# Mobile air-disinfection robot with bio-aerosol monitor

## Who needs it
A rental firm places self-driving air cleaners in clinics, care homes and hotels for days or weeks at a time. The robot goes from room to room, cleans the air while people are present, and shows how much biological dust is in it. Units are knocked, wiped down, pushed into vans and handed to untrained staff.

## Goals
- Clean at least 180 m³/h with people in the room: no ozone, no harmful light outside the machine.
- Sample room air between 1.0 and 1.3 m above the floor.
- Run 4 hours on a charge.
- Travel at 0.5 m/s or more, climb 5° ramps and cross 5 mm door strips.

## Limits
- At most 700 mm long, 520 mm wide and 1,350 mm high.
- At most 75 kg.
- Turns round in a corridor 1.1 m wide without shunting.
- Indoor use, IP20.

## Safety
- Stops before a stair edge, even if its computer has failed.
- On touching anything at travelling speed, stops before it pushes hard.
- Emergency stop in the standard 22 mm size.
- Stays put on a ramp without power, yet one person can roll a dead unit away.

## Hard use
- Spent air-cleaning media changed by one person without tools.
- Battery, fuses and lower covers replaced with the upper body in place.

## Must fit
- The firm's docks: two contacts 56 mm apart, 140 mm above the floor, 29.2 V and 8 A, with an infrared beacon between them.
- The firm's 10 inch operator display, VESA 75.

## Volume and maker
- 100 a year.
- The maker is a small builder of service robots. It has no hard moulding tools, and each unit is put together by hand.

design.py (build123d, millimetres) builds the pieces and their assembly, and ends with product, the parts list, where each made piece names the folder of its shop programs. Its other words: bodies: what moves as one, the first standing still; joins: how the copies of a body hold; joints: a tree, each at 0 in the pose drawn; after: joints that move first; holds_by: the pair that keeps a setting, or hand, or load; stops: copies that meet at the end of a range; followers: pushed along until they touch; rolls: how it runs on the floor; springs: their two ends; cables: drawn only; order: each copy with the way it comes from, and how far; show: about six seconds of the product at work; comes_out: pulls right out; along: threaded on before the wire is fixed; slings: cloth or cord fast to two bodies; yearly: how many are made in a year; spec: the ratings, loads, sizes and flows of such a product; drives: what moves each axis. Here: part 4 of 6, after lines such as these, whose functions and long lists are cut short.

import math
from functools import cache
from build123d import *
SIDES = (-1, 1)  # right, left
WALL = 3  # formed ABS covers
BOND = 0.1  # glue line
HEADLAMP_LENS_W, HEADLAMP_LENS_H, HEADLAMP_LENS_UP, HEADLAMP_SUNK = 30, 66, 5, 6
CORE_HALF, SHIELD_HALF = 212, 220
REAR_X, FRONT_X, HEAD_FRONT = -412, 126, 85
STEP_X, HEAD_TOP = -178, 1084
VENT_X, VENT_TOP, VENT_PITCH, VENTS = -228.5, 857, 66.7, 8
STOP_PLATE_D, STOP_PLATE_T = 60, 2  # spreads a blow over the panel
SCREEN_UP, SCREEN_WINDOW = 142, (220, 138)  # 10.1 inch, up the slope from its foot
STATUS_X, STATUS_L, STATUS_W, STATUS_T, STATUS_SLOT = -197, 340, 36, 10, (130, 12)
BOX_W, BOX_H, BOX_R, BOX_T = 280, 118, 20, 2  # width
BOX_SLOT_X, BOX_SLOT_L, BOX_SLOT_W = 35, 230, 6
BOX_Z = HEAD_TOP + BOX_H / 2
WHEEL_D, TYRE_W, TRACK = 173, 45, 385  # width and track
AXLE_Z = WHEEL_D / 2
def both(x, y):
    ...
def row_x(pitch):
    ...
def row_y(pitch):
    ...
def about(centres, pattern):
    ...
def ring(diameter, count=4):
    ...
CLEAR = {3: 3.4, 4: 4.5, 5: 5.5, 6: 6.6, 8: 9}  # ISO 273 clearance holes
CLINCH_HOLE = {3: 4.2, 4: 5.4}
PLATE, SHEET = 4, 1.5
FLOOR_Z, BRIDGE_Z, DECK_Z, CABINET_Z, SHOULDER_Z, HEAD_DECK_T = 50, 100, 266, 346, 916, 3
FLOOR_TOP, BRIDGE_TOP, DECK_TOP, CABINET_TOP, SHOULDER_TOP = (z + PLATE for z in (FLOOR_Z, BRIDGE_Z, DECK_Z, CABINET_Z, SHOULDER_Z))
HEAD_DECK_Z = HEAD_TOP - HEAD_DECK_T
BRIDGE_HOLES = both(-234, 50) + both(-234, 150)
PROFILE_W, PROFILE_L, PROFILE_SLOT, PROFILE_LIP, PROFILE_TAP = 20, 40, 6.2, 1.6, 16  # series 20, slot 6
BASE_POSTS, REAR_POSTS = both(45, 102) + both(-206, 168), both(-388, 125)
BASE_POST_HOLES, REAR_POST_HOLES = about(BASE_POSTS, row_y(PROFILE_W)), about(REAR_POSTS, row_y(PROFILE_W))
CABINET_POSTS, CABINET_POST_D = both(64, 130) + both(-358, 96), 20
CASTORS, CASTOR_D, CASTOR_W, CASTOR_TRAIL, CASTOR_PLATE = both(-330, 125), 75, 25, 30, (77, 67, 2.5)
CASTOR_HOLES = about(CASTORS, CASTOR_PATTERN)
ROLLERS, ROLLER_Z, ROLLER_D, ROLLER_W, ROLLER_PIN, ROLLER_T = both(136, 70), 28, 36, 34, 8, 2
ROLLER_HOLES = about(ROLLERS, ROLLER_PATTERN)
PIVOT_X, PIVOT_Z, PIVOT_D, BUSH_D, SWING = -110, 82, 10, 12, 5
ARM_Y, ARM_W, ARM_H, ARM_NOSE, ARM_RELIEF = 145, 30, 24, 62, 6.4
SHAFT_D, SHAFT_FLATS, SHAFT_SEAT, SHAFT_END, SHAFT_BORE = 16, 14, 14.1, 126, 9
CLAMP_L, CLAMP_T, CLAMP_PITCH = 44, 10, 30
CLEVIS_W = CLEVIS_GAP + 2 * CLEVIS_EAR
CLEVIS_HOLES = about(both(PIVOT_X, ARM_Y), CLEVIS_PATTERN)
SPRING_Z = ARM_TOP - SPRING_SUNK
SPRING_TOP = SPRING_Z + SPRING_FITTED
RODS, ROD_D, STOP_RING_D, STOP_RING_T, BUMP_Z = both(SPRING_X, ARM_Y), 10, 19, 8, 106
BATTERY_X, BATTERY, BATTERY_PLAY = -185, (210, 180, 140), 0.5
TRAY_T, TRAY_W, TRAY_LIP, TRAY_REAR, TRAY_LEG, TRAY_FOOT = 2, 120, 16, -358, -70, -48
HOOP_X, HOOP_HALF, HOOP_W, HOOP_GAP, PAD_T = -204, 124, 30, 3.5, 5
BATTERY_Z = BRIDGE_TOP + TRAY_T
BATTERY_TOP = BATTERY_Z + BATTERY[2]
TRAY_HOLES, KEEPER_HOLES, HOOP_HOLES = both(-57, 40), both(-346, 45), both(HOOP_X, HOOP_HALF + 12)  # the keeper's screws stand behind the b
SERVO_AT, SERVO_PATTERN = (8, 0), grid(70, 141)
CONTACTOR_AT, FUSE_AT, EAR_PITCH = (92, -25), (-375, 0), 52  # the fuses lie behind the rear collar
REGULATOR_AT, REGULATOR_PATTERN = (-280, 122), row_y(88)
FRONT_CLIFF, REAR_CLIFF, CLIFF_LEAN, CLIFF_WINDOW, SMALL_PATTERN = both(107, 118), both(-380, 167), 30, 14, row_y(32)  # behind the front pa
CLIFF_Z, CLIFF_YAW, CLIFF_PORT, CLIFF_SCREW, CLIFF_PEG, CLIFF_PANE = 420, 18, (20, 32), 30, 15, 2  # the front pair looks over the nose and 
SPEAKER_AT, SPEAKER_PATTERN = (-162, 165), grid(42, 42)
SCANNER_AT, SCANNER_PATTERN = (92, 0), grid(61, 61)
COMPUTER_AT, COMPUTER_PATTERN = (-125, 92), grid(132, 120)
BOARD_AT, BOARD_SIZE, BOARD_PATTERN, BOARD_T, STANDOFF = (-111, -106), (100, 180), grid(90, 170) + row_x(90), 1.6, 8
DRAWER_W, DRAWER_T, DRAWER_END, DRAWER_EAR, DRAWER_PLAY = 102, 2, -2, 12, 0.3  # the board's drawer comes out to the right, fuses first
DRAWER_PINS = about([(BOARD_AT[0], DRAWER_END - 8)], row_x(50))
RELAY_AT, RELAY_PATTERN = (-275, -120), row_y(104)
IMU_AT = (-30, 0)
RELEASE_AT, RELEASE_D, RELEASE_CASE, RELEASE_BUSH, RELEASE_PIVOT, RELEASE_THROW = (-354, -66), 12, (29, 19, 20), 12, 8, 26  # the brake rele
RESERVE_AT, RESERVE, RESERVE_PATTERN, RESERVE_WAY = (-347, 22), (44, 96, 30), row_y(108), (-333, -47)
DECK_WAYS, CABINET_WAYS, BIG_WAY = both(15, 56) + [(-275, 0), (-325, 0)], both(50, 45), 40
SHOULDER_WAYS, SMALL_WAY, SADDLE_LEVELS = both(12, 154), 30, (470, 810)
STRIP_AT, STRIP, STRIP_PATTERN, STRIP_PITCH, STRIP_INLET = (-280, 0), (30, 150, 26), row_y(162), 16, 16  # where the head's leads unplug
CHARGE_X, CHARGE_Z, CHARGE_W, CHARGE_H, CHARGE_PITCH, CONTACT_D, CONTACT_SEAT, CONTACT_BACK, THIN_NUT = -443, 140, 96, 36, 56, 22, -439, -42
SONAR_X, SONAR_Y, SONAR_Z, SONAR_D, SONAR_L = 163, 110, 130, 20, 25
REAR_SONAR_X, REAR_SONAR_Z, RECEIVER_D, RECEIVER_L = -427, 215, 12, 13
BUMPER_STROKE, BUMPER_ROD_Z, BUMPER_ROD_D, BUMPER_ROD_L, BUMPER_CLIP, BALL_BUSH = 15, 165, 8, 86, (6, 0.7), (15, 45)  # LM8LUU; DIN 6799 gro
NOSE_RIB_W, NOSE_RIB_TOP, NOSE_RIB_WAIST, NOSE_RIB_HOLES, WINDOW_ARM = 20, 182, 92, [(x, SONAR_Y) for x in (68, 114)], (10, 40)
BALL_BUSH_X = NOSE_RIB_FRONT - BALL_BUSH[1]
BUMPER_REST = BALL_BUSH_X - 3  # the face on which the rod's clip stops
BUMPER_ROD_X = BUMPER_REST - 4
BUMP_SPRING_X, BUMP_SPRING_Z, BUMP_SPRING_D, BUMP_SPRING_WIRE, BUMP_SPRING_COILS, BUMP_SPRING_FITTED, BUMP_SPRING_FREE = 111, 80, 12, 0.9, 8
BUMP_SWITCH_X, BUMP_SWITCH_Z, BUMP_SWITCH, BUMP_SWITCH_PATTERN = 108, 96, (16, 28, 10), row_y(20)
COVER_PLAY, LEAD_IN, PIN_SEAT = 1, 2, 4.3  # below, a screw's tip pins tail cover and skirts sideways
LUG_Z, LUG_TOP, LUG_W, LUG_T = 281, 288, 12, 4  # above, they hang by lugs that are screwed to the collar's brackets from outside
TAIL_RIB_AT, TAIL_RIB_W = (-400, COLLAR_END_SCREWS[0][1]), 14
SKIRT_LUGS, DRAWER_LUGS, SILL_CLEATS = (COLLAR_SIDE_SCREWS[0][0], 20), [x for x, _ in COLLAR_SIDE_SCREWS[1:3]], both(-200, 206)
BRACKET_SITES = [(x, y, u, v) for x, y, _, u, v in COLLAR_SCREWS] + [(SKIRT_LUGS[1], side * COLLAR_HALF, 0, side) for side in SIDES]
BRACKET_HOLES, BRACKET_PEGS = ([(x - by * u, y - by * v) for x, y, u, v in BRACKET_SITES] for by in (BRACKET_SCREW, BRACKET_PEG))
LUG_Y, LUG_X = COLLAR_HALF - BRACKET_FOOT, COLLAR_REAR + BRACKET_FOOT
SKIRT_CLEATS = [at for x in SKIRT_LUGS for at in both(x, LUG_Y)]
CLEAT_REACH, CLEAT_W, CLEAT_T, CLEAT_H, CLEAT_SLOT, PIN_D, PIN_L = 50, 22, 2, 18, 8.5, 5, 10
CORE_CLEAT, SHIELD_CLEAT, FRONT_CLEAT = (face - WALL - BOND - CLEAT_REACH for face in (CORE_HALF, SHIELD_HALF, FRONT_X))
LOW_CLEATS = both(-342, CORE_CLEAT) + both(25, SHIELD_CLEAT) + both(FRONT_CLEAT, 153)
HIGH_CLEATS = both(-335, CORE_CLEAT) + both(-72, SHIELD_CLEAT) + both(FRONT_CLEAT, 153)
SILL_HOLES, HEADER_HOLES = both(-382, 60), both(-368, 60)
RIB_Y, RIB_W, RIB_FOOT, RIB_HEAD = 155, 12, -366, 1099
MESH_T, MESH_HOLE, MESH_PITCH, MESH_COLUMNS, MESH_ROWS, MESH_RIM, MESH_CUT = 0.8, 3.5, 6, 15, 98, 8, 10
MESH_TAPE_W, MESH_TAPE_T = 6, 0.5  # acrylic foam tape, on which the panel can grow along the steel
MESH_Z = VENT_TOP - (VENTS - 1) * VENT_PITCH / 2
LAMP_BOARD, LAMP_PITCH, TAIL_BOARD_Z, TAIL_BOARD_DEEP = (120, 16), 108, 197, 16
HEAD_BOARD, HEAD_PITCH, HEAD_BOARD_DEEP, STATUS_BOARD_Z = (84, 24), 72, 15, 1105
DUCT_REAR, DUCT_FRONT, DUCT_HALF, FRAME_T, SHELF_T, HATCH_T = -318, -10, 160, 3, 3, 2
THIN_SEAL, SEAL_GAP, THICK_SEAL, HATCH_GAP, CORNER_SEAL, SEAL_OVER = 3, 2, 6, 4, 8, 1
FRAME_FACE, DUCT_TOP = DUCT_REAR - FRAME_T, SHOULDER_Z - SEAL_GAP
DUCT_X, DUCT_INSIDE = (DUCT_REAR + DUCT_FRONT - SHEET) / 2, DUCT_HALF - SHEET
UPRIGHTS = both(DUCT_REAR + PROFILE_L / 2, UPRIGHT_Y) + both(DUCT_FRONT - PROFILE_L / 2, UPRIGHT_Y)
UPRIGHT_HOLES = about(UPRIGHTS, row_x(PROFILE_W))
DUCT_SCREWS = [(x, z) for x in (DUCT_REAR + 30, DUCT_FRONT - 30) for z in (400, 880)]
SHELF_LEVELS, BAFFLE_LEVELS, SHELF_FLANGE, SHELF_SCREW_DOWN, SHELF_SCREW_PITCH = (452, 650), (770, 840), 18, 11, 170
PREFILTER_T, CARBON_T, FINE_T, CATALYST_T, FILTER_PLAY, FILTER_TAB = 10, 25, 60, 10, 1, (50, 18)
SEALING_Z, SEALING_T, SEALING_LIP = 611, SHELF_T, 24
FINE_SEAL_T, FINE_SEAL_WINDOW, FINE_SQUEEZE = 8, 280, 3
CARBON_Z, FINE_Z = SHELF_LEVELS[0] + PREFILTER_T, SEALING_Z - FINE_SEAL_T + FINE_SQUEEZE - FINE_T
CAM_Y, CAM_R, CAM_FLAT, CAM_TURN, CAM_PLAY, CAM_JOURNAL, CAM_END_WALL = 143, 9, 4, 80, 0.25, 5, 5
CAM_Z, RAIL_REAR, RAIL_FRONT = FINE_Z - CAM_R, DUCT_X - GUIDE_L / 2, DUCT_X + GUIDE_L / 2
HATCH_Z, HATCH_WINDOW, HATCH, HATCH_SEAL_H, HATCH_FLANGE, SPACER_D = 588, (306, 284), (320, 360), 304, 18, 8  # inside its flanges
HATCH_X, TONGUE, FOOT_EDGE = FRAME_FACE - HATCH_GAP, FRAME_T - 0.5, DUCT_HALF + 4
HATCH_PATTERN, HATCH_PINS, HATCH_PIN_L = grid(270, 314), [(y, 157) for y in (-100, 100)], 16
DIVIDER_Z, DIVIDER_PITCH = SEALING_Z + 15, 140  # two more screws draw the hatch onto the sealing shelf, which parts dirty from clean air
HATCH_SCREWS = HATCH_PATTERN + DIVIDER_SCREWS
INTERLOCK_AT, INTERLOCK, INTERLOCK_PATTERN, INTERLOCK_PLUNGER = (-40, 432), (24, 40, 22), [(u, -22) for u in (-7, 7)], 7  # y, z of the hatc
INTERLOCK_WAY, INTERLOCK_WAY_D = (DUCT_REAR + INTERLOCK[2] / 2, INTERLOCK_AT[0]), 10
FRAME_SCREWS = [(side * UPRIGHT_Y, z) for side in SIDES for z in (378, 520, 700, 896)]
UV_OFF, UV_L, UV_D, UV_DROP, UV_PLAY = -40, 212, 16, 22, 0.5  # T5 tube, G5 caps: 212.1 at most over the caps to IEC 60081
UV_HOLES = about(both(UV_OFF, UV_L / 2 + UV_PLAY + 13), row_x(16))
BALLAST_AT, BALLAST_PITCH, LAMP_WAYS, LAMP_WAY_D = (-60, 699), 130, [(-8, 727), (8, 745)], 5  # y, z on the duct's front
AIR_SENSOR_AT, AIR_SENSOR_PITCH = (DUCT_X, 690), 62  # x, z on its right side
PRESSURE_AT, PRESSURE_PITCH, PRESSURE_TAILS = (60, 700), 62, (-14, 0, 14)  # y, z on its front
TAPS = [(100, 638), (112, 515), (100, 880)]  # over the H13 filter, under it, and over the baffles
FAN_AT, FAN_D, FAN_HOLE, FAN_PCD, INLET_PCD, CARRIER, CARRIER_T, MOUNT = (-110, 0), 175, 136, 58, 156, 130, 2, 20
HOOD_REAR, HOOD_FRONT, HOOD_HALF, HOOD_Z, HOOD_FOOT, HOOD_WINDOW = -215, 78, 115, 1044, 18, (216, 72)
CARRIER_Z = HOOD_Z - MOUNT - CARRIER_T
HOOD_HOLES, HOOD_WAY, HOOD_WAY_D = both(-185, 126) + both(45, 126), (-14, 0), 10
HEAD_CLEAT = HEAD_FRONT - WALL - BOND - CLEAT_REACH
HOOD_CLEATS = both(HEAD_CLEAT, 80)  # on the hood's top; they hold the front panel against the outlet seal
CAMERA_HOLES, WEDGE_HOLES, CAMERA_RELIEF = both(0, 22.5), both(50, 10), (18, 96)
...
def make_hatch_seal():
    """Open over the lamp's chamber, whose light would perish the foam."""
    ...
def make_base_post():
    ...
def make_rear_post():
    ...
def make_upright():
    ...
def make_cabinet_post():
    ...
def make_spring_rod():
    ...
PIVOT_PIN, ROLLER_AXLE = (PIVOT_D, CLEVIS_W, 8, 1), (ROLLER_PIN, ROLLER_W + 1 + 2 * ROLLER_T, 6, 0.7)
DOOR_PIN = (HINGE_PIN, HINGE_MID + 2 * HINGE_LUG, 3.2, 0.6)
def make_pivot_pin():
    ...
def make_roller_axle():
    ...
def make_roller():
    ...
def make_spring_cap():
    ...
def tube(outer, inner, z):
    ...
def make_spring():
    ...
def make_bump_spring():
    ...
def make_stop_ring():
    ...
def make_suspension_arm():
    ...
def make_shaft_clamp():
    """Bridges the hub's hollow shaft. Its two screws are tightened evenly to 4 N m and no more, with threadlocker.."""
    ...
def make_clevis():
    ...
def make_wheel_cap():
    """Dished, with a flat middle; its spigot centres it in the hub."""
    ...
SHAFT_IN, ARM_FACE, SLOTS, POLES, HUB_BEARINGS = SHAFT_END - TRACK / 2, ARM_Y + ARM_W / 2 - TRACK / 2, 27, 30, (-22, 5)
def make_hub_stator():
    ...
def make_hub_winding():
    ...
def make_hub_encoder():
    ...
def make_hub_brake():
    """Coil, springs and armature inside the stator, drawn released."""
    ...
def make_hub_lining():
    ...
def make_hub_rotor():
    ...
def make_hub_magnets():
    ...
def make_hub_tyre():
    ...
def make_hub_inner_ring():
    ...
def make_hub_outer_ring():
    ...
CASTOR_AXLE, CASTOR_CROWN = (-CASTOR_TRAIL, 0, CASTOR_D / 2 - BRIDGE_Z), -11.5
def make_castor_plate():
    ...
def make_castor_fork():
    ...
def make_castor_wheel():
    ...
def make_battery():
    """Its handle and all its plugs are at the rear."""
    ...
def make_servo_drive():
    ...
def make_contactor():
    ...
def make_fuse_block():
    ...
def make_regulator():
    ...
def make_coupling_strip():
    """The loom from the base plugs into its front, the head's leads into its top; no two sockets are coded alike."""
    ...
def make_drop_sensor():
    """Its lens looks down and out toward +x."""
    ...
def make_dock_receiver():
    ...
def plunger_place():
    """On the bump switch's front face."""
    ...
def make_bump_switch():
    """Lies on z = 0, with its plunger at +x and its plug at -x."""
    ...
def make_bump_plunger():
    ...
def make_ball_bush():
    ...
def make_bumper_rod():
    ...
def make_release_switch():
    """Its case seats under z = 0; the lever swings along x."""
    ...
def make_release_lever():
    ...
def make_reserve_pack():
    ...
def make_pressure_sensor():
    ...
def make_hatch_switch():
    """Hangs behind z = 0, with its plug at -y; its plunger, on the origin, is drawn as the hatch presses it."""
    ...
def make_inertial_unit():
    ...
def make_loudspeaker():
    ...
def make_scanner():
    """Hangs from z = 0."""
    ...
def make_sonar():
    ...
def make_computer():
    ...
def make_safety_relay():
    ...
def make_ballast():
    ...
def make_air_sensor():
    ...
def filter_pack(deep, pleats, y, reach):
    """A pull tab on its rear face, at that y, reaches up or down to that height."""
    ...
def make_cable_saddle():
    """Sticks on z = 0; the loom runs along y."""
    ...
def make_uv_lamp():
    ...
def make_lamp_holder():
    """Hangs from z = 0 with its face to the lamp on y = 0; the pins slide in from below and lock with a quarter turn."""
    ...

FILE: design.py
def make_fan_impeller():
    r = FAN_D / 2
    with BuildPart() as impeller:
        add(turned([(0, -42), (5.1, -42), (5.1, -37), (30.2, -37), (30.2, -12), (r, -12), (r, -14), (36, -14), (36, -45), (0, -45)]))
        add(turned([(r, -52), (r, -54), (68, -60), (62, -70), (60, -70), (66, -58)]))
        with BuildSketch(Plane.XY.offset(-13)):
            with PolarLocations(0, 7):
                SlotArc(ThreePointArc((67.5, 0), (72, 24), (66, 52), mode=Mode.PRIVATE), 2)
        extrude(amount=-46)
    return impeller.part


def make_fan_inlet():
    with BuildPart() as inlet:
        add(turned([(85, 0), (85, 1.5), (68, 1.5), (61, 6), (57.5, 16), (57.5, 34), (56, 34), (56, 16), (60, 5), (67.5, 0)]))
        with Locations(*ring(INLET_PCD)):
            Cylinder(CLEAR[4] / 2, 10, mode=Mode.SUBTRACT)
    return inlet.part


@cache
def make_mount_plate():
    return turned([(3, 0), (MOUNT / 2, 0), (MOUNT / 2, 2), (5, 2), (5, 8), (0, 8), (0, 7.2), (3, 7.2)])


@cache
def make_mount_rubber():
    return turned([(5, 2), (MOUNT / 2, 2), (MOUNT / 2, MOUNT - 2), (5, MOUNT - 2), (5, MOUNT - 8), (0, MOUNT - 8), (0, 8), (5, 8)])


# Stop button and power button: the panel's front is z = 0.
STOP_NUT_Z = -WALL - STOP_PLATE_T


def make_stop_body():
    return turned([(0, -13), (11, -13), (11, 0), (14.75, 0), (14.75, 10), (13.75, 11), (9.15, 11), (9.15, 5), (0, 5)])


def make_stop_head():
    with BuildPart() as head:
        add(turned([(0, 10), (9, 10), (9, 20), (20, 20), (20, 39), (0, 39)]))
        fillet(head.edges().group_by(Axis.Z)[-1], 9.5)
    return head.part


def make_stop_nut():
    with BuildPart() as nut:
        add(tube(29, 22, (STOP_NUT_Z - 6, STOP_NUT_Z)))
        with PolarLocations(14.5, 12):
            Cylinder(1.4, 30, mode=Mode.SUBTRACT)
    return nut.part


def make_stop_contacts():
    with BuildPart() as contacts:
        add(block((-14.75, 14.75), (-14.75, 14.75), (-19, -13)))
        with Locations(*[(x, y, -19) for x, y in row_x(10)]):
            Box(9.7, 38, 28, align=HANGING)
    return contacts.part


def make_power_button():
    r = POWER_BUTTON_D / 2
    return turned([(0, 2.3), (6, 2.3), (6, 1.5), (6.3, 1.5), (6.3, 2), (r, 2), (r + 1, 1), (r + 1, 0), (r, 0), (r, -15), (r - 1, -15), (r - 1, -26), (4, -26), (4, -33), (0, -33)])


def make_catch_housing():
    with BuildPart() as housing:
        add(block((-23, 23), (0.8, 14), (0, 3)))
        add(block((-12, 12), (0.8, 14), (0, 13)))
        add(block((-10, 10), (0, 1), (2, 11)))  # poles
        with Locations(*[(u, 7.4) for u, _ in row_x(35)]):
            Cylinder(1.75, 10, mode=Mode.SUBTRACT)
    return housing.part


def make_catch_strike():
    with BuildPart() as strike:
        add(block((-20, 20), (-1.2, 0), (0.5, 12.5)))
        with Locations(*[seat((u, 0, 6.5), (0, 1, 0)) for u, _ in row_x(31)]):
            Cylinder(1.7, 10, mode=Mode.SUBTRACT)
    return strike.part


def make_reed_part():
    with BuildPart() as part:
        Box(8, 12, 28)
        fillet(part.edges().filter_by(Axis.Y), 1.5)
    return part.part


# ---------------------------------------------------------------- standard parts
CAP_HEADS = {5: (8.5, 5, 4), 6: (10, 6, 5), 8: (13, 8, 6)}  # ISO 4762: diameter, height, key
BUTTON_HEADS = {3: (5.7, 1.65, 2), 4: (7.6, 2.2, 2.5), 5: (9.5, 2.75, 3), 6: (10.5, 3.3, 4)}  # ISO 7380


def socket_screw(head, thread, length, key):
    with BuildPart() as screw:
        add(turned([(0, -length), (0.4 * thread, -length), (thread / 2, 0.1 * thread - length), (thread / 2, 0), *head, (0, head[-1][1])]))
        with BuildSketch(Plane.XY.offset(head[-1][1])):
            RegularPolygon(key / 2, 6, major_radius=False)
        extrude(amount=-0.55 * head[-1][1], mode=Mode.SUBTRACT)
    return screw.part


@cache
def cap_screw(thread, length):
    d, h, key = CAP_HEADS[thread]
    return socket_screw([(d / 2, 0), (d / 2, h - 0.5), (d / 2 - 0.5, h)], thread, length, key)


@cache
def button_screw(thread, length):
    d, h, key = BUTTON_HEADS[thread]
    return socket_screw([(d / 2, 0), (d / 2, 0.2 * h), (0.4 * d, 0.65 * h), (0.65 * key, h)], thread, length, key)


@cache
def tapping_screw(length):
    with BuildPart() as screw:
        add(turned([(0, -length), (0.3, -length), (1.45, 2.3 - length), (1.45, 0), (2.75, 0), (2.75, 1.4), (1.8, 2.4), (0, 2.4)]))
        with Locations((0, 0, 2.4), Location((0, 0, 2.4), (0, 0, 90))):
            Box(2.8, 0.6, 2.4, mode=Mode.SUBTRACT)
    return screw.part


THUMB_L = 12


@cache
def make_thumb_screw():
    with BuildPart() as screw:
        add(socket_screw([(4, 0), (4, 6), (8, 6), (8, 9.5)], 4, THUMB_L, 3))
        with PolarLocations(8, 24):
            Box(0.6, 0.8, 30, mode=Mode.SUBTRACT)
    return screw.part


def hexagon(flats, bore, z):
    with BuildPart() as nut:
        with BuildSketch(Plane.XY.offset(z[0])):
            RegularPolygon(flats / 2, 6, major_radius=False)
            Circle(bore / 2, mode=Mode.SUBTRACT)
        extrude(amount=z[1] - z[0])
    return nut.part


@cache
def lock_nut(thread):
    flats, body, collar, tall = {5: (8, 4.7, 7.2, 6.2), 6: (10, 5.2, 9, 7), 8: (13, 6.8, 11.6, 9.2)}[thread]  # ISO 7040
    with BuildPart() as nut:
        add(hexagon(flats, thread, (0, body)))
        add(tube(collar, thread, (body, tall)))
    return nut.part


# Ring terminal: its eye lies on z = 0 and the wire leaves along +x.
EYE_T, BARREL, SLEEVE_FROM = 0.8, 4, 7.3


@cache
def make_ring_terminal():
    with BuildPart() as terminal:
        with BuildSketch():
            Circle(9.5 / 2)
            with Locations((SLEEVE_FROM / 2 - 0.1, 0)):
                Rectangle(SLEEVE_FROM - 0.2, 0.85 * BARREL)
            Circle(5.3 / 2, mode=Mode.SUBTRACT)
        extrude(amount=EYE_T)
        with Locations(seat((SLEEVE_FROM - 0.8, 0, BARREL / 2), (1, 0, 0))):
            add(tube(BARREL, BARREL - 2 * EYE_T, (0, 4.8)))
    return terminal.part


@cache
def make_terminal_sleeve():
    with BuildPart() as sleeve:
        with Locations(seat((SLEEVE_FROM, 0, BARREL / 2), (1, 0, 0))):
            add(tube(4.9, BARREL + 0.06, (0, 10.5)))
        fillet(sleeve.edges().filter_by(GeomType.CIRCLE).group_by(Axis.X)[-1].sort_by(SortBy.RADIUS)[-1], 0.2)
    return sleeve.part


@cache
def make_slot_nut():
    """Its shoulders are z = 0; the slot runs along x. A sprung ball bears on the slot's floor and keeps the nut where it is set."""
    with BuildPart() as nut:
        with BuildSketch(Plane.YZ.offset(-4)):
            Polygon((-3.5, -3.1), (3.5, -3.1), (5, -1.6), (5, 0), (2.9, 0), (2.9, 1.3), (-2.9, 1.3), (-2.9, 0), (-5, 0), (-5, -1.6), align=None)
        extrude(amount=13)
        with Locations((6, 0, -3)):
            Sphere(1.5)
        Cylinder(2.5, 10, mode=Mode.SUBTRACT)
    return nut.part


def clinch_nut(thread):
    body, tall = {3: (6.3, 1.5), 4: (7.9, 2)}[thread]
    return turned([(thread / 2, -0.9), (CLINCH_HOLE[thread] / 2, -0.9), (CLINCH_HOLE[thread] / 2, 0), (body / 2, 0), (body / 2, tall), (thread / 2, tall)])


def e_clip(groove, thick):
    with BuildPart() as clip:
        add(tube(2 * groove, groove, (0, thick)))
        add(block((0, 20), (-0.42 * groove, 0.42 * groove), (0, thick)), mode=Mode.SUBTRACT)
    return clip.part


@cache
def make_bush():
    return turned([(PIVOT_D / 2 + 0.02, -9), (BUSH_D / 2 - 0.4, -9), (BUSH_D / 2, -8.2), (BUSH_D / 2, 0), (9, 0), (9, 1), (PIVOT_D / 2 + 0.02, 1)])


@cache
def grooved_pin(length):
    """ISO 8746: a ridge stands up on both sides of each groove, 5.25 over all."""
    with BuildPart() as pin:
        with BuildSketch():
            Circle(PIN_D / 2)
            for side in SIDES:
                with PolarLocations(5.25 / 2 - 0.35, 3, start_angle=17 * side):
                    Circle(0.35)
            with PolarLocations(PIN_D / 2, 3):
                Rectangle(1, 1, rotation=45, mode=Mode.SUBTRACT)
        extrude(amount=1.5 - length)
        add(turned([(0, -length), (1.9, -length), (2.45, 1.5 - length), (0, 1.5 - length)]))
        add(turned([(0, 0), (4.4, 0), (3.5, 1.5), (1.9, 2.6), (0, 3)]))
    return pin.part


def grommet(hole, panel):
    r, bore = hole / 2, min(0.4 * hole, hole / 2 - 1)
    return turned([(bore, 2), (r + 1.5, 2), (r + 2.5, 0), (r, 0), (r, -panel), (r + 2.5, -panel), (r + 1, -panel - 2), (bore, -panel - 2)])


# ---------------------------------------------------------------- where the copies stand
def above(places, z):
    return [Pos(x, y, z) for x, y in places]


def below(places, z):
    return [Location((x, y, z), (180, 0, 0)) for x, y in places]


def on(frames, *locals_):
    return [frame * local for frame in frames for local in locals_]


def sideways(x, y, z, side):
    """A place whose z points to that side and whose x points forward."""
    return Location(Plane((x, y, z), x_dir=(1, 0, 0), z_dir=(0, side, 0)))


def rearward(x, y, z):
    """A place whose z points to the rear and whose y points up."""
    return Location(Plane((x, y, z), x_dir=(0, -1, 0), z_dir=(-1, 0, 0)))


def forward(x, y, z):
    return Location(Plane((x, y, z), x_dir=(0, 1, 0), z_dir=(1, 0, 0)))


def cleats(places, z):
    return [Location((x, y, z), (0, 0, -90 if x in (FRONT_CLEAT, HEAD_CLEAT) else 0 if y > 0 else 180)) for x, y in places]


def from_behind(pitch):
    return below(row_x(pitch), -BOARD_T)


TURN = Rot(0, 0, 90)
HUBS = [sideways(0, side * TRACK / 2, AXLE_Z, side) for side in SIDES]
ARMS = above(both(0, ARM_Y), AXLE_Z)
PIVOTS = [sideways(PIVOT_X, side * (ARM_Y + CLEVIS_W / 2), PIVOT_Z, side) for side in SIDES]
ROLLER_HEADS = [sideways(x, y + side * ROLLER_AXLE[1] / 2, ROLLER_Z, side) for side, (x, y) in zip(SIDES, ROLLERS)]
BUMPER_RODS = [forward(BUMPER_ROD_X, y, BUMPER_ROD_Z) for _, y in both(0, SONAR_Y)]
BUMP_SWITCHES = [Location(Plane((BUMP_SWITCH_X, side * (SONAR_Y - NOSE_RIB_W / 2), BUMP_SWITCH_Z), x_dir=(0, 0, 1), z_dir=(0, -side, 0))) for side in SIDES]
CLIFF_TABLES = on(CLIFF_POSTS, Pos(0, 0, CLIFF_Z - CABINET_TOP))
RELEASE, PRESSURE_SENSOR = Pos(*RELEASE_AT, CABINET_Z), forward(DUCT_FRONT, *PRESSURE_AT)
HATCH_INSIDE, HATCH_OUTSIDE = forward(HATCH_X, 0, HATCH_Z), rearward(HATCH_X - HATCH_T, 0, HATCH_Z)
HATCH_SWITCH = rearward(DUCT_REAR, *INTERLOCK_AT)
STRAP_EYES = [forward(STRAP_DOOR_X + STRAP_T, 0, STRAP_Z), rearward(FRAME_FACE - STRAP_T, 0, STRAP_Z)]
HINGE_HEADS = [Pos(HINGE_X, HINGE_Y, z + DOOR_PIN[1] / 2) for z in HINGE_LEVELS]
CASTOR_TOPS = above(CASTORS, BRIDGE_Z)
TAIL_BOARDS = [tail_board_plane(side).location for side in SIDES]
HEAD_BOARDS = [head_board_plane(side).location for side in SIDES]
STATUS_BOARD = Pos(STATUS_X, 0, STATUS_BOARD_Z) * TURN
CONTACTS = [seat((CONTACT_SEAT, y, CHARGE_Z), (-1, 0, 0)) for _, y in row_y(CHARGE_PITCH)]
CONTACT_BACKS = [forward(CONTACT_BACK, y, CHARGE_Z) for _, y in row_y(CHARGE_PITCH)]
TERMINALS = on(CONTACT_BACKS, Pos(0, 0, THIN_NUT) * TURN)
BRACKETS = [Location((*hole, DECK_TOP), (0, 0, math.degrees(math.atan2(-u, v)))) for hole, (*_, u, v) in zip(BRACKET_HOLES, BRACKET_SITES)]
HOOD_CORNERS = [(x, side * (HOOD_HALF - SHEET - CORNER_SEAL / 2)) for x in (HOOD_REAR + SHEET, HOOD_FRONT - SHEET - CORNER_SEAL) for side in SIDES]
SCREEN_PLACE = SLOPE_PLANE.location * Pos(0, SCREEN_UP, 0)
POWER_BUTTON = SLOPE_PLANE.location * Pos(*POWER_BUTTON_AT, 0)
HOLD_BUTTON = SLOPE_PLANE.location * Pos(*HOLD_BUTTON_AT, 0)
STOPS = [stop_plane(side).location for side in SIDES]
FAN = Pos(*FAN_AT, CARRIER_Z)
UV_Z = BAFFLE_LEVELS[0] - SHEET
UV_SCREWS = about([(DUCT_X, 0)], UV_HOLES)
DUCT_SEATS = [Location(Plane((x, side * DUCT_HALF, z), x_dir=(0, 0, 1), z_dir=(0, -side, 0))) for side in SIDES for x, z in DUCT_SCREWS]
FRAME_SEATS = [rearward(DUCT_REAR, y, z) * TURN for y, z in FRAME_SCREWS + FOOT_SCREWS]
NOSE_INSERTS = below(NOSE_HOLES, FLOOR_TOP)
RIB_FEET, RIB_HEADS = below(both(RIB_FOOT, RIB_Y), SHOULDER_TOP), [forward(STEP_X - HEAD_DECK_T, y, RIB_HEAD) for _, y in both(0, RIB_Y)]
RIB_BACKS = on([SCREEN_PLACE], *below(SCREEN_RIB_PATTERN, -SCREEN_BACK))
CAP_INSERTS = below(FRONT_CAP_HOLES, BOX_FLOOR_TOP)
PLACES = {
    "Bridge screw": below(BRIDGE_HOLES, FLOOR_Z),
    "Bridge nut": above(BRIDGE_HOLES, FLOOR_TOP + PLATE),
    "Castor plate": CASTOR_TOPS,
    "Castor fork": CASTOR_TOPS,
    "Castor wheel": on(CASTOR_TOPS, sideways(*CASTOR_AXLE, 1)),
    "Castor screw": above(CASTOR_HOLES, BRIDGE_TOP),
    "Castor nut": below(CASTOR_HOLES, BRIDGE_Z - CASTOR_PLATE[2]),
    "Roller bracket": above(ROLLERS, FLOOR_Z),
    "Roller screw": below(ROLLER_HOLES, FLOOR_Z - ROLLER_T),
    "Roller": [sideways(x, y, ROLLER_Z, 1) for x, y in ROLLERS],
    "Roller axle": ROLLER_HEADS,
    "Roller clip": on(ROLLER_HEADS, Pos(0, 0, -ROLLER_AXLE[1] - 0.925)),
    "Base post": on(above(BASE_POSTS, FLOOR_TOP), TURN),
    "Rear post": on(above(REAR_POSTS, BRIDGE_TOP), TURN),
    "Post screw": below(BASE_POST_HOLES, FLOOR_Z) + below(REAR_POST_HOLES, BRIDGE_Z),
    "Deck screw": above(BASE_POST_HOLES + REAR_POST_HOLES, DECK_TOP),
    "Clevis": above(both(PIVOT_X, ARM_Y), FLOOR_TOP),
    "Clevis screw": below(CLEVIS_HOLES, FLOOR_Z),
    "Suspension arm": ARMS,
    "Pivot bush": on(above(both(PIVOT_X, ARM_Y), PIVOT_Z), *[sideways(0, side * ARM_W / 2, 0, side) for side in SIDES]),
    "Pivot pin": PIVOTS,
    "Pivot clip": on(PIVOTS, Pos(0, 0, -CLEVIS_W - 1.225)),
    "Spring rod": above(RODS, FLOOR_TOP),
    "Rod screw": below(RODS, FLOOR_Z),
    "Stop ring": above(RODS, FLOOR_TOP) + above(RODS, BUMP_Z),
    "Spring": above(RODS, SPRING_Z),
    "Spring cap": above(RODS, SPRING_TOP),
    "Spring screw": above(RODS, SPRING_TOP + 6),
    "Hub stator": HUBS,
    "Hub winding": HUBS,
    "Hub encoder": HUBS,
    "Hub brake": HUBS,
    "Hub lining": HUBS,
    "Hub inner ring": on(HUBS, *[Pos(0, 0, z) for z in HUB_BEARINGS]),
    "Hub outer ring": on(HUBS, *[Pos(0, 0, z) for z in HUB_BEARINGS]),
    "Hub rotor": HUBS,
    "Hub magnets": HUBS,
    "Hub tyre": HUBS,
    "Wheel cap": HUBS,
    "Shaft clamp": on(ARMS, Pos(0, 0, SHAFT_D / 2)),
    "Clamp screw": on(ARMS, *above(row_x(CLAMP_PITCH), SHAFT_D / 2 + CLAMP_T)),
    "Tray screw": above(TRAY_HOLES, FLOOR_TOP + TRAY_T),
    "Keeper screw": above(KEEPER_HOLES, BATTERY_Z + TRAY_T),
    "Hoop screw": above(HOOP_HOLES, FLOOR_TOP + TRAY_T),
    "Switchgear screw": above(SWITCHGEAR_HOLES, FLOOR_TOP + 2),
    "Cliff post": CLIFF_POSTS,
    "Cliff post screw": above(CLIFF_POST_HOLES, CABINET_TOP + 4),
    "Drop sensor": CLIFF_TABLES + on(above(REAR_CLIFF, BRIDGE_TOP), Rot(0, 0, 180)),
    "Cliff screw": on(CLIFF_TABLES, *above(SMALL_PATTERN, 2)),
    "Drop window": [forward(FRONT_X - WALL - BOND - CLIFF_PANE, y, z) for y, z in port_centres()],
    "Sensor screw": above(SPEAKER_HOLES, FLOOR_TOP + 2) + above(REAR_CLIFF_HOLES, BRIDGE_TOP + 2),
    "Scanner screw": above(SCANNER_HOLES, DECK_TOP),
    "Module screw": above(MODULE_HOLES, DECK_TOP + 2),
    "Inertial screw": above(IMU_HOLES, DECK_TOP + 2),
    "Drawer pin": above(DRAWER_PINS, DECK_TOP + DRAWER_T + DRAWER_PLAY),
    "Drawer screw": [sideways(x, -LUG_Y - DRAWER_T, LUG_Z, -1) for x in DRAWER_LUGS],
    "Standoff": above(BOARD_HOLES, DECK_TOP),
    "Board screw": above(BOARD_HOLES, DECK_TOP + STANDOFF + BOARD_T),
    "Deck grommet": above(DECK_WAYS, DECK_TOP),
    "Skirt cleat": cleats(SKIRT_CLEATS, DECK_Z),
    "Sill cleat": cleats(SILL_CLEATS, FLOOR_TOP + COVER_PLAY),
    "Skirt screw": below(SILL_CLEATS, FLOOR_Z),
    "Tail screw": below(both(*TAIL_RIB_AT), BRIDGE_Z),
    "Lug screw": [sideways(x, side * (LUG_Y + LUG_T), LUG_Z, side) for x in SKIRT_LUGS for side in SIDES] + [rearward(LUG_X - LUG_T, y, LUG_Z) for _, y in both(*TAIL_RIB_AT)],
    "Red lamp board": on(TAIL_BOARDS + [STATUS_BOARD], Pos(0, 0, -BOARD_T)),
    "Tail lamp screw": on(TAIL_BOARDS, *from_behind(LAMP_PITCH)),
    "Charge contact": CONTACTS,
    "Contact nut": CONTACT_BACKS,
    "Ring terminal": TERMINALS,
    "Terminal sleeve": TERMINALS,
    "Terminal nut": on(TERMINALS, Pos(0, 0, EYE_T)),
    "Nose insert": NOSE_INSERTS,
    "Nose screw": on(NOSE_INSERTS, Pos(0, 0, PLATE)),
    "Sonar": [forward(SONAR_X, y, SONAR_Z) for _, y in both(0, SONAR_Y)] + [rearward(REAR_SONAR_X, y, REAR_SONAR_Z) for _, y in both(*TAIL_RIB_AT)],
    "Bumper rod": BUMPER_RODS,
    "Ball bush": on(BUMPER_RODS, Pos(0, 0, BALL_BUSH_X - BUMPER_ROD_X)),
    "Bumper clip": on(BUMPER_RODS, Pos(0, 0, BUMPER_REST - BUMPER_CLIP[1] - BUMPER_ROD_X)),
    "Bump spring": [forward(BUMP_SPRING_X, y, BUMP_SPRING_Z) for _, y in both(0, SONAR_Y)],
    "Bump switch": BUMP_SWITCHES,
    "Bump plunger": on(BUMP_SWITCHES, plunger_place()),
    "Bump switch screw": on(BUMP_SWITCHES, *above(BUMP_SWITCH_PATTERN, BUMP_SWITCH[2])),
    "Headlamp lens": on(HEAD_BOARDS, Pos(0, 0, HEAD_BOARD_DEEP - HEADLAMP_SUNK - 1)),
    "Headlamp board": on(HEAD_BOARDS, Pos(0, 0, -BOARD_T)),
    "Headlamp screw": on(HEAD_BOARDS, *from_behind(HEAD_PITCH)),
    "Collar bracket": BRACKETS,
    "Bracket screw": above(BRACKET_HOLES, DECK_TOP + 4),
    "Collar screw": [plane.location for plane in COLLAR_SEATS],
    "Cabinet post": above(CABINET_POSTS, DECK_TOP),
    "Cabinet post screw": below(CABINET_POSTS, DECK_Z),
    "Cabinet screw": above(CABINET_POSTS, CABINET_TOP),
    "Panel pin": below(LOW_CLEATS, CABINET_Z),
    "Floor grommet": above(CABINET_WAYS, CABINET_TOP),
    "Switch grommet": above([INTERLOCK_WAY, RESERVE_WAY], CABINET_TOP),
    "Reserve screw": above(RESERVE_HOLES, CABINET_TOP + 2),
    "Upright": above(UPRIGHTS, CABINET_TOP),
    "Upright screw": below(UPRIGHT_HOLES, CABINET_Z),
    "Shoulder screw": above(UPRIGHT_HOLES, SHOULDER_TOP),
    "Shoulder grommet": above(SHOULDER_WAYS, SHOULDER_TOP),
    "Strip screw": above(STRIP_HOLES, SHOULDER_TOP + 2),
    "Slot nut": on(DUCT_SEATS + FRAME_SEATS, Pos(0, 0, -PROFILE_LIP)),
    "Duct screw": on(DUCT_SEATS, Pos(0, 0, SHEET)),
    "Filter shelf": [Pos(DUCT_X, 0, z) for z in SHELF_LEVELS],
    "Shelf screw": [sideways(x, side * DUCT_HALF, z, side) for side in SIDES for x, z in SHELF_SCREWS],
    "Cam clip": [forward(RAIL_FRONT + CAM_PLAY + 0.1, y, CAM_Z) * TURN for _, y in both(0, CAM_Y)],

    "Catalyst guide": [Location((DUCT_X, side * DUCT_INSIDE, SHELF_LEVELS[1]), (0, 0, 90 + 90 * side)) for side in SIDES],
    "Rail screw": [sideways(x, side * DUCT_HALF, z, side) for side in SIDES for x, z in RAIL_SCREWS + GUIDE_SCREWS],
    "Lamp holder": [Location((DUCT_X + UV_OFF, side * (UV_L / 2 + UV_PLAY), UV_Z), (0, 0, 90 - 90 * side)) for side in SIDES],
    "Holder nut": above(UV_SCREWS, BAFFLE_LEVELS[0]),
    "Holder screw": below(UV_SCREWS, UV_Z - 3),
    "Duct nut": [rearward(DUCT_FRONT - SHEET, y, z) for y, z in BALLAST_HOLES + PRESSURE_HOLES] + [sideways(x, SHEET - DUCT_HALF, z, 1) for x, z in AIR_SENSOR_HOLES],
    "Ballast screw": [forward(DUCT_FRONT + 2, y, z) for y, z in BALLAST_HOLES + PRESSURE_HOLES] + [sideways(x, -DUCT_HALF - 2, z, -1) for x, z in AIR_SENSOR_HOLES],
    "Lamp grommet": [forward(DUCT_FRONT, y, z) for y, z in LAMP_WAYS],
    "Tap grommet": [forward(DUCT_FRONT, y, z) for y, z in TAPS],
    "Shelf nut": [forward(FRAME_FACE + SEALING_T, y, DIVIDER_Z) for _, y in row_y(DIVIDER_PITCH)],
    "Cable saddle": [forward(DUCT_FRONT, side * (SHOULDER_WAYS[1][1] - 12), z) * Rot(0, 0, 90 - 90 * side) for side in SIDES for z in SADDLE_LEVELS],
    "Hatch nut": [forward(DUCT_REAR, y, HATCH_Z + z) for y, z in [*HATCH_PATTERN, (0, STRAP_Z - HATCH_Z)]],
    "Frame screw": on(FRAME_SEATS[:len(FRAME_SCREWS)], Pos(0, 0, FRAME_T)),
    "Hatch pin": [forward(DUCT_REAR, y, HATCH_Z + z) for y, z in HATCH_PINS],
    "Hatch switch screw": on([HATCH_SWITCH], *above(INTERLOCK_PATTERN, FRAME_T)),
    "Hatch spacer": on([HATCH_INSIDE], *above(HATCH_SCREWS, 0)),
    "Lever fence": on([HATCH_INSIDE], *FENCE_SITES),
    "Fence screw": on([HATCH_OUTSIDE], *above(FENCE_HOLES, 0)),
    "Thumb screw": on([HATCH_OUTSIDE], *above(HATCH_SCREWS, 0)),
    "Fan screw": on([FAN], *above(ring(FAN_PCD), CARRIER_T)),
    "Mount plate": above(MOUNT_HOLES, HOOD_Z - MOUNT) + below(MOUNT_HOLES, HOOD_Z),
    "Mount rubber": above(MOUNT_HOLES, HOOD_Z - MOUNT),
    "Carrier screw": below(MOUNT_HOLES, CARRIER_Z),
    "Mount screw": above(MOUNT_HOLES, HOOD_Z + SHEET),
    "Inlet screw": above(INLET_HOLES, SHOULDER_TOP + SHEET),
    "Hood screw": above(HOOD_HOLES, SHOULDER_TOP + SHEET),
    "Hood nut": below(HOOD_CLEATS, HOOD_Z),
    "Corner seal": [Location(Plane((x, y, SHOULDER_TOP), x_dir=(0, 0, 1), z_dir=(1, 0, 0))) for x, y in HOOD_CORNERS],
    "Camera screw": CAMERA_SEATS,
    "Wedge screw": below(WEDGE_HOLES, HOOD_Z),
    "Vent mesh": [sideways(VENT_X, y, MESH_Z, -1) for y in (WALL + MESH_TAPE_T + MESH_T - SHIELD_HALF, SHIELD_HALF - WALL - MESH_TAPE_T)],
    "Mesh tape": [sideways(VENT_X, y, MESH_Z, -1) for y in (WALL + MESH_TAPE_T - SHIELD_HALF, SHIELD_HALF - WALL)],
    "Panel cleat": cleats(LOW_CLEATS, CABINET_TOP) + cleats(HIGH_CLEATS, SHOULDER_TOP) + cleats(HOOD_CLEATS, HOOD_Z + SHEET),
    "Panel screw": above(HIGH_CLEATS, SHOULDER_TOP + CLEAT_T) + above(HOOD_CLEATS, HOOD_Z + SHEET + CLEAT_T),
    "Sill screw": above(SILL_HOLES, CABINET_TOP + 6),
    "Header screw": below(HEADER_HOLES, SHOULDER_Z - 6),
    "Stop button body": STOPS,
    "Stop button head": STOPS,
    "Stop plate": on(STOPS, Pos(0, 0, STOP_NUT_Z)),
    "Stop button nut": STOPS,
    "Stop button contacts": STOPS,
    "Door rib": [Pos(0, 0, z) for z in DOOR_RIB_LEVELS],
    "Hinge arm": [Pos(0, 0, z) for z in HINGE_LEVELS],
    "Hinge leaf": [Pos(0, 0, z) for z in HINGE_LEVELS],
    "Hinge pin": HINGE_HEADS,
    "Hinge clip": on(HINGE_HEADS, Pos(0, 0, -DOOR_PIN[1] - 0.825)),
    "Foot screw": on(FRAME_SEATS[len(FRAME_SCREWS):], Pos(0, 0, FRAME_T + FOOT_T)),
    "Catch screw": CATCH_SCREWS,
    "Strike screw": STRIKE_SCREWS,
    "Strap insert": [forward(STRAP_DOOR_X, 0, STRAP_Z)],
    "Strap washer": STRAP_EYES,
    "Strap screw": on(STRAP_EYES, Pos(0, 0, 0.8)),
    "Head post": above(HEAD_POSTS, SHOULDER_TOP),
    "Head post screw": below(HEAD_POSTS, SHOULDER_Z),
    "Head screw": above(HEAD_POSTS, HEAD_TOP),
    "Bezel rib": above(both(0, RIB_Y), 0),
    "Rib insert": RIB_FEET + RIB_HEADS + RIB_BACKS,
    "Rib screw": on(RIB_FEET, Pos(0, 0, PLATE)) + on(RIB_HEADS, Pos(0, 0, HEAD_DECK_T)),
    "Screen screw": on([SCREEN_PLACE], *below(VESA + SCREEN_RIB_PATTERN, -SCREEN_BACK - SCREEN_BRACKET_T)),
    "Status screw": on([STATUS_BOARD], *from_behind(LAMP_PITCH)),
    "Slot filter": [sideways(BOX_SLOT_X, side * (BOX_W / 2 - BOX_T), BOX_Z, -side) for side in SIDES],
    "Rear cap screw": above(REAR_CAP_HOLES, BOX_FLOOR_TOP + 4),
    "Cap insert": CAP_INSERTS,
    "Front cap screw": on(CAP_INSERTS, Pos(0, 0, PLATE)),
    "Unit screw": above(UNIT_HOLES, BOX_FLOOR_TOP + 2),
    "Monitor screw": below(BOX_HOLES, HEAD_DECK_Z),
}

if __name__ == "__main__":
    assembly = Compound(children=[
        Pos(0, 0, FLOOR_Z) * make_floor_plate(),  # Floor plate-1
        Location() * make_castor_bridge(),  # Castor bridge-1
        *[at * button_screw(6, 16) for at in PLACES["Bridge screw"]],  # Bridge screw
        *[at * lock_nut(6) for at in PLACES["Bridge nut"]],  # Bridge nut
        *[at * make_castor_plate() for at in PLACES["Castor plate"]],  # Castor plate
        *[at * make_castor_fork() for at in PLACES["Castor fork"]],  # Castor fork
        *[at * make_castor_wheel() for at in PLACES["Castor wheel"]],  # Castor wheel
        *[at * cap_screw(8, 20) for at in PLACES["Castor screw"]],  # Castor screw
        *[at * lock_nut(8) for at in PLACES["Castor nut"]],  # Castor nut
        *[at * make_roller_bracket() for at in PLACES["Roller bracket"]],  # Roller bracket
        *[at * button_screw(4, 6) for at in PLACES["Roller screw"]],  # Roller screw
        *[at * make_roller() for at in PLACES["Roller"]],  # Roller
        *[at * make_roller_axle() for at in PLACES["Roller axle"]],  # Roller axle
        *[at * e_clip(*ROLLER_AXLE[2:]) for at in PLACES["Roller clip"]],  # Roller clip
        *[at * make_base_post() for at in PLACES["Base post"]],  # Base post
        *[at * make_rear_post() for at in PLACES["Rear post"]],  # Rear post
        *[at * button_screw(5, 16) for at in PLACES["Post screw"]],  # Post screw
        Pos(0, 0, DECK_Z) * make_deck(),  # Deck-1
        *[at * button_screw(5, 16) for at in PLACES["Deck screw"]],  # Deck screw
        *[at * make_clevis() for at in PLACES["Clevis"]],  # Clevis
        *[at * button_screw(5, 16) for at in PLACES["Clevis screw"]],  # Clevis screw
        *[at * make_suspension_arm() for at in PLACES["Suspension arm"]],  # Suspension arm
        *[at * make_bush() for at in PLACES["Pivot bush"]],  # Pivot bush
        *[at * make_pivot_pin() for at in PLACES["Pivot pin"]],  # Pivot pin
        *[at * e_clip(8, 1) for at in PLACES["Pivot clip"]],  # Pivot clip
        *[at * make_spring_rod() for at in PLACES["Spring rod"]],  # Spring rod
        *[at * button_screw(5, 16) for at in PLACES["Rod screw"]],  # Rod screw
        *[at * make_stop_ring() for at in PLACES["Stop ring"]],  # Stop ring
        *[at * make_spring() for at in PLACES["Spring"]],  # Spring
        *[at * make_spring_cap() for at in PLACES["Spring cap"]],  # Spring cap
        *[at * button_screw(5, 16) for at in PLACES["Spring screw"]],  # Spring screw
        *[at * make_hub_stator() for at in PLACES["Hub stator"]],  # Hub stator
        *[at * make_hub_winding() for at in PLACES["Hub winding"]],  # Hub winding
        *[at * make_hub_encoder() for at in PLACES["Hub encoder"]],  # Hub encoder
        *[at * make_hub_brake() for at in PLACES["Hub brake"]],  # Hub brake
        *[at * make_hub_lining() for at in PLACES["Hub lining"]],  # Hub lining
        *[at * make_hub_inner_ring() for at in PLACES["Hub inner ring"]],  # Hub inner ring
        *[at * make_hub_outer_ring() for at in PLACES["Hub outer ring"]],  # Hub outer ring
        *[at * make_hub_rotor() for at in PLACES["Hub rotor"]],  # Hub rotor
        *[at * make_hub_magnets() for at in PLACES["Hub magnets"]],  # Hub magnets
        *[at * make_hub_tyre() for at in PLACES["Hub tyre"]],  # Hub tyre
        *[at * make_wheel_cap() for at in PLACES["Wheel cap"]],  # Wheel cap
        *[at * make_shaft_clamp() for at in PLACES["Shaft clamp"]],  # Shaft clamp
        *[at * cap_screw(6, 20) for at in PLACES["Clamp screw"]],  # Clamp screw
        Location() * make_battery_tray(),  # Battery tray-1
        *[at * button_screw(4, 6) for at in PLACES["Tray screw"]],  # Tray screw
        Pos(BATTERY_X, 0, BATTERY_Z) * make_battery(),  # Battery-1
        Pos(0, 0, BATTERY_Z) * make_battery_keeper(),  # Battery keeper-1
        *[at * make_thumb_screw() for at in PLACES["Keeper screw"]],  # Keeper screw
        Pos(HOOP_X, 0, BATTERY_TOP + HOOP_GAP - PAD_T) * make_battery_pad(),  # Battery pad-1
        Pos(HOOP_X, 0, FLOOR_TOP) * make_battery_hoop(),  # Battery hoop-1
        *[at * button_screw(4, 6) for at in PLACES["Hoop screw"]],  # Hoop screw
        Pos(*SERVO_AT, FLOOR_TOP) * make_servo_drive(),  # Servo drive-1
        Pos(*CONTACTOR_AT, FLOOR_TOP) * make_contactor(),  # Contactor-1
        *[at * button_screw(4, 6) for at in PLACES["Switchgear screw"]],  # Switchgear screw
        *[at * make_drop_sensor() for at in PLACES["Drop sensor"]],  # Drop sensor
        Pos(*SPEAKER_AT, FLOOR_TOP) * make_loudspeaker(),  # Loudspeaker-1
        *[at * button_screw(3, 6) for at in PLACES["Sensor screw"]],  # Sensor screw
        Pos(*SCANNER_AT, DECK_Z) * make_scanner(),  # Laser scanner-1
        *[at * button_screw(4, 10) for at in PLACES["Scanner screw"]],  # Scanner screw
        Pos(*COMPUTER_AT, DECK_TOP) * make_computer(),  # Computer-1
        Pos(*RELAY_AT, DECK_TOP) * make_safety_relay(),  # Safety relay-1
        Pos(*FUSE_AT, DECK_TOP) * TURN * make_fuse_block(),  # Fuse block-1
        Pos(*REGULATOR_AT, DECK_TOP) * make_regulator(),  # Regulator-1
        *[at * button_screw(4, 6) for at in PLACES["Module screw"]],  # Module screw
        Pos(*IMU_AT, DECK_TOP) * make_inertial_unit(),  # Inertial unit-1
        *[at * button_screw(3, 6) for at in PLACES["Inertial screw"]],  # Inertial screw
        *[at * grooved_pin(PIN_L) for at in PLACES["Drawer pin"]],  # Drawer pin
        Location() * make_board_drawer(),  # Board drawer-1
        *[at * tapping_screw(9.5) for at in PLACES["Drawer screw"]],  # Drawer screw
        *[at * tube(CLINCH_HOLE[3], 3, (0, STANDOFF)) for at in PLACES["Standoff"]],  # Standoff
        Pos(*BOARD_AT, DECK_TOP + STANDOFF) * make_control_board(),  # Control board-1
        *[at * button_screw(3, 6) for at in PLACES["Board screw"]],  # Board screw
        *[at * grommet(BIG_WAY, PLATE) for at in PLACES["Deck grommet"]],  # Deck grommet
        Location() * make_skirt_right(),  # Skirt right-1
        Location() * make_skirt_left(),  # Skirt left-1
        Location() * make_fender_right(),  # Fender right-1
        Location() * make_fender_left(),  # Fender left-1
        *[at * make_skirt_cleat() for at in PLACES["Skirt cleat"]],  # Skirt cleat
        *[at * make_sill_cleat() for at in PLACES["Sill cleat"]],  # Sill cleat
        *[at * button_screw(4, 10) for at in PLACES["Skirt screw"]],  # Skirt screw
        Location() * make_tail_cover(),  # Tail cover-1
        Location() * make_tail_rib_right(),  # Tail rib right-1
        Location() * make_tail_rib_left(),  # Tail rib left-1
        *[at * button_screw(4, 10) for at in PLACES["Tail screw"]],  # Tail screw
        *[at * tapping_screw(13) for at in PLACES["Lug screw"]],  # Lug screw
        Location() * make_tail_lens_right(),  # Tail lens right-1
        Location() * make_tail_lens_left(),  # Tail lens left-1
        *[at * make_red_lamp_board() for at in PLACES["Red lamp board"]],  # Red lamp board
        *[at * tapping_screw(9.5) for at in PLACES["Tail lamp screw"]],  # Tail lamp screw
        Location() * make_charge_block(),  # Charge block-1
        rearward(CONTACT_BACK, 0, CHARGE_Z) * make_dock_receiver(),  # Dock receiver-1
        *[at * make_charge_contact() for at in PLACES["Charge contact"]],  # Charge contact
        *[at * hexagon(8, 5, (0, THIN_NUT)) for at in PLACES["Contact nut"]],  # Contact nut
        *[at * make_ring_terminal() for at in PLACES["Ring terminal"]],  # Ring terminal
        *[at * make_terminal_sleeve() for at in PLACES["Terminal sleeve"]],  # Terminal sleeve
        *[at * lock_nut(5) for at in PLACES["Terminal nut"]],  # Terminal nut
        Location() * make_bumper(),  # Bumper-1
        Location() * make_nose(),  # Nose-1
        Location() * make_scanner_window(),  # Scanner window-1
        Location() * make_nose_rib_right(),  # Nose rib right-1
        Location() * make_nose_rib_left(),  # Nose rib left-1
        *[at * tube(INSERT_D, 4, (-8, 0)) for at in PLACES["Nose insert"]],  # Nose insert
        *[at * button_screw(4, 10) for at in PLACES["Nose screw"]],  # Nose screw
        Location() * make_bumper_hanger_right(),  # Bumper hanger right-1
        Location() * make_bumper_hanger_left(),  # Bumper hanger left-1
        *[at * make_bumper_rod() for at in PLACES["Bumper rod"]],  # Bumper rod
        *[at * make_ball_bush() for at in PLACES["Ball bush"]],  # Ball bush
        *[at * e_clip(*BUMPER_CLIP) for at in PLACES["Bumper clip"]],  # Bumper clip
        *[at * make_bump_spring() for at in PLACES["Bump spring"]],  # Bump spring
        *[at * make_bump_switch() for at in PLACES["Bump switch"]],  # Bump switch
        *[at * make_bump_plunger() for at in PLACES["Bump plunger"]],  # Bump plunger
        *[at * tapping_screw(19) for at in PLACES["Bump switch screw"]],  # Bump switch screw
        *[at * make_sonar() for at in PLACES["Sonar"]],  # Sonar
        Location() * make_headlamp_housing_right(),  # Headlamp housing right-1
        Location() * make_headlamp_housing_left(),  # Headlamp housing left-1
        *[at * make_headlamp_lens() for at in PLACES["Headlamp lens"]],  # Headlamp lens
        *[at * make_headlamp_board() for at in PLACES["Headlamp board"]],  # Headlamp board
        *[at * tapping_screw(8) for at in PLACES["Headlamp screw"]],  # Headlamp screw
        *[at * make_collar_bracket() for at in PLACES["Collar bracket"]],  # Collar bracket
        *[at * button_screw(4, 8) for at in PLACES["Bracket screw"]],  # Bracket screw
        Location() * make_collar_right(),  # Collar right-1
        Location() * make_collar_left(),  # Collar left-1
        Location() * make_collar_rear(),  # Collar rear-1
        Location() * make_collar_front(),  # Collar front-1
        Location() * make_band_right(),  # Band right-1
        Location() * make_band_left(),  # Band left-1
        Location() * make_band_rear(),  # Band rear-1
        Location() * make_band_front(),  # Band front-1
        *[at * tapping_screw(9.5) for at in PLACES["Collar screw"]],  # Collar screw
        *[at * make_cabinet_post() for at in PLACES["Cabinet post"]],  # Cabinet post
        *[at * cap_screw(8, 16) for at in PLACES["Cabinet post screw"]],  # Cabinet post screw
        Pos(0, 0, CABINET_Z) * make_cabinet_floor(),  # Cabinet floor-1
        *[at * cap_screw(8, 16) for at in PLACES["Cabinet screw"]],  # Cabinet screw
        *[at * grooved_pin(PIN_L) for at in PLACES["Panel pin"]],  # Panel pin
        *[at * grommet(BIG_WAY, PLATE) for at in PLACES["Floor grommet"]],  # Floor grommet
        *[at * grommet(INTERLOCK_WAY_D, PLATE) for at in PLACES["Switch grommet"]],  # Switch grommet
        RELEASE * make_release_switch(),  # Release switch-1
        RELEASE * make_release_lever(),  # Release lever-1
        RELEASE * hexagon(14, RELEASE_D, (PLATE, PLATE + THIN_NUT)),  # Release nut-1
        Pos(*RESERVE_AT, CABINET_TOP) * make_reserve_pack(),  # Reserve pack-1
        *[at * button_screw(4, 6) for at in PLACES["Reserve screw"]],  # Reserve screw
        *[at * make_cliff_post() for at in PLACES["Cliff post"]],  # Cliff post
        *[at * button_screw(4, 8) for at in PLACES["Cliff post screw"]],  # Cliff post screw
        *[at * tapping_screw(8) for at in PLACES["Cliff screw"]],  # Cliff screw
        *[at * make_upright() for at in PLACES["Upright"]],  # Upright
        *[at * button_screw(5, 16) for at in PLACES["Upright screw"]],  # Upright screw
        Pos(0, 0, SHOULDER_Z) * make_shoulder_deck(),  # Shoulder deck-1
        Pos((FRAME_FACE + DUCT_FRONT) / 2, 0, SHOULDER_Z - THIN_SEAL) * make_duct_seal(),  # Duct seal-1
        *[at * button_screw(5, 16) for at in PLACES["Shoulder screw"]],  # Shoulder screw
        *[at * grommet(SMALL_WAY, PLATE) for at in PLACES["Shoulder grommet"]],  # Shoulder grommet
        Pos(*STRIP_AT, SHOULDER_TOP) * make_coupling_strip(),  # Coupling strip-1
        *[at * button_screw(4, 6) for at in PLACES["Strip screw"]],  # Strip screw
        Location() * make_duct(),  # Duct-1
        Location() * make_duct_side(),  # Duct side-1
        *[at * make_slot_nut() for at in PLACES["Slot nut"]],  # Slot nut
        *[at * button_screw(5, 6) for at in PLACES["Duct screw"]],  # Duct screw
        *[at * make_filter_shelf() for at in PLACES["Filter shelf"]],  # Filter shelf
        Pos(DUCT_X, 0, SEALING_Z) * make_sealing_shelf(),  # Sealing shelf-1
        *[at * clinch_nut(4) for at in PLACES["Shelf nut"]],  # Shelf nut
        Pos(DUCT_X, 0, BAFFLE_LEVELS[0]) * make_lamp_baffle(),  # Lamp baffle-1
        Location((DUCT_X, 0, BAFFLE_LEVELS[1]), (0, 0, 180)) * make_upper_baffle(),  # Upper baffle-1
        *[at * tapping_screw(6.5) for at in PLACES["Shelf screw"]],  # Shelf screw
        Location() * make_filter_rail_right(),  # Filter rail right-1
        Location() * make_filter_rail_left(),  # Filter rail left-1
        Location() * make_filter_cam_right(),  # Filter cam right-1
        Location() * make_filter_cam_left(),  # Filter cam left-1
        *[at * e_clip(*CAM_CLIP) for at in PLACES["Cam clip"]],  # Cam clip
        *[at * make_catalyst_guide() for at in PLACES["Catalyst guide"]],  # Catalyst guide
        *[at * tapping_screw(8) for at in PLACES["Rail screw"]],  # Rail screw
        Pos(DUCT_X, 0, SEALING_Z - FINE_SEAL_T) * make_filter_seal(),  # Filter seal-1
        Pos(DUCT_X, 0, SHELF_LEVELS[0]) * filter_pack(PREFILTER_T, 5, 0, PREFILTER_T + CARBON_T + FILTER_TAB[1]),  # Prefilter-1
        Pos(DUCT_X, 0, CARBON_Z) * filter_pack(CARBON_T, 9, -60, CARBON_T + FILTER_TAB[1]),  # Carbon filter-1
        Pos(DUCT_X, 0, FINE_Z) * filter_pack(FINE_T, 27, 60, -FILTER_TAB[1]),  # Fine filter-1
        Pos(DUCT_X, 0, SHELF_LEVELS[1]) * filter_pack(CATALYST_T, 15, 0, CATALYST_T + FILTER_TAB[1]),  # Catalyst mesh-1
        *[at * make_lamp_holder() for at in PLACES["Lamp holder"]],  # Lamp holder
        *[at * clinch_nut(3) for at in PLACES["Holder nut"]],  # Holder nut
        *[at * button_screw(3, 8) for at in PLACES["Holder screw"]],  # Holder screw
        Pos(DUCT_X + UV_OFF, 0, UV_Z - UV_DROP) * make_uv_lamp(),  # UV lamp-1
        forward(DUCT_FRONT, *BALLAST_AT) * make_ballast(),  # Ballast-1
        sideways(AIR_SENSOR_AT[0], -DUCT_HALF, AIR_SENSOR_AT[1], -1) * make_air_sensor(),  # Air sensor-1
        PRESSURE_SENSOR * make_pressure_sensor(),  # Pressure sensor-1
        *[at * clinch_nut(4) for at in PLACES["Duct nut"]],  # Duct nut
        *[at * button_screw(4, 6) for at in PLACES["Ballast screw"]],  # Ballast screw
        *[at * grommet(LAMP_WAY_D, SHEET) for at in PLACES["Lamp grommet"]],  # Lamp grommet
        *[at * grommet(LAMP_WAY_D, SHEET) for at in PLACES["Tap grommet"]],  # Tap grommet
        *[at * make_cable_saddle() for at in PLACES["Cable saddle"]],  # Cable saddle
        forward(FRAME_FACE, 0, 0) * make_duct_frame(),  # Duct frame-1
        *[at * clinch_nut(4) for at in PLACES["Hatch nut"]],  # Hatch nut
        *[at * grooved_pin(HATCH_PIN_L) for at in PLACES["Hatch pin"]],  # Hatch pin
        HATCH_SWITCH * make_hatch_switch(),  # Hatch switch-1
        *[at * button_screw(3, 8) for at in PLACES["Hatch switch screw"]],  # Hatch switch screw
        *[at * button_screw(5, 8) for at in PLACES["Frame screw"]],  # Frame screw
        rearward(HATCH_X, 0, HATCH_Z) * make_filter_hatch(),  # Filter hatch-1
        HATCH_INSIDE * make_hatch_seal(),  # Hatch seal-1
        *[at * tube(SPACER_D, 4.3, (0, HATCH_GAP)) for at in PLACES["Hatch spacer"]],  # Hatch spacer
        *[at * make_lever_fence() for at in PLACES["Lever fence"]],  # Lever fence
        *[at * tapping_screw(9.5) for at in PLACES["Fence screw"]],  # Fence screw
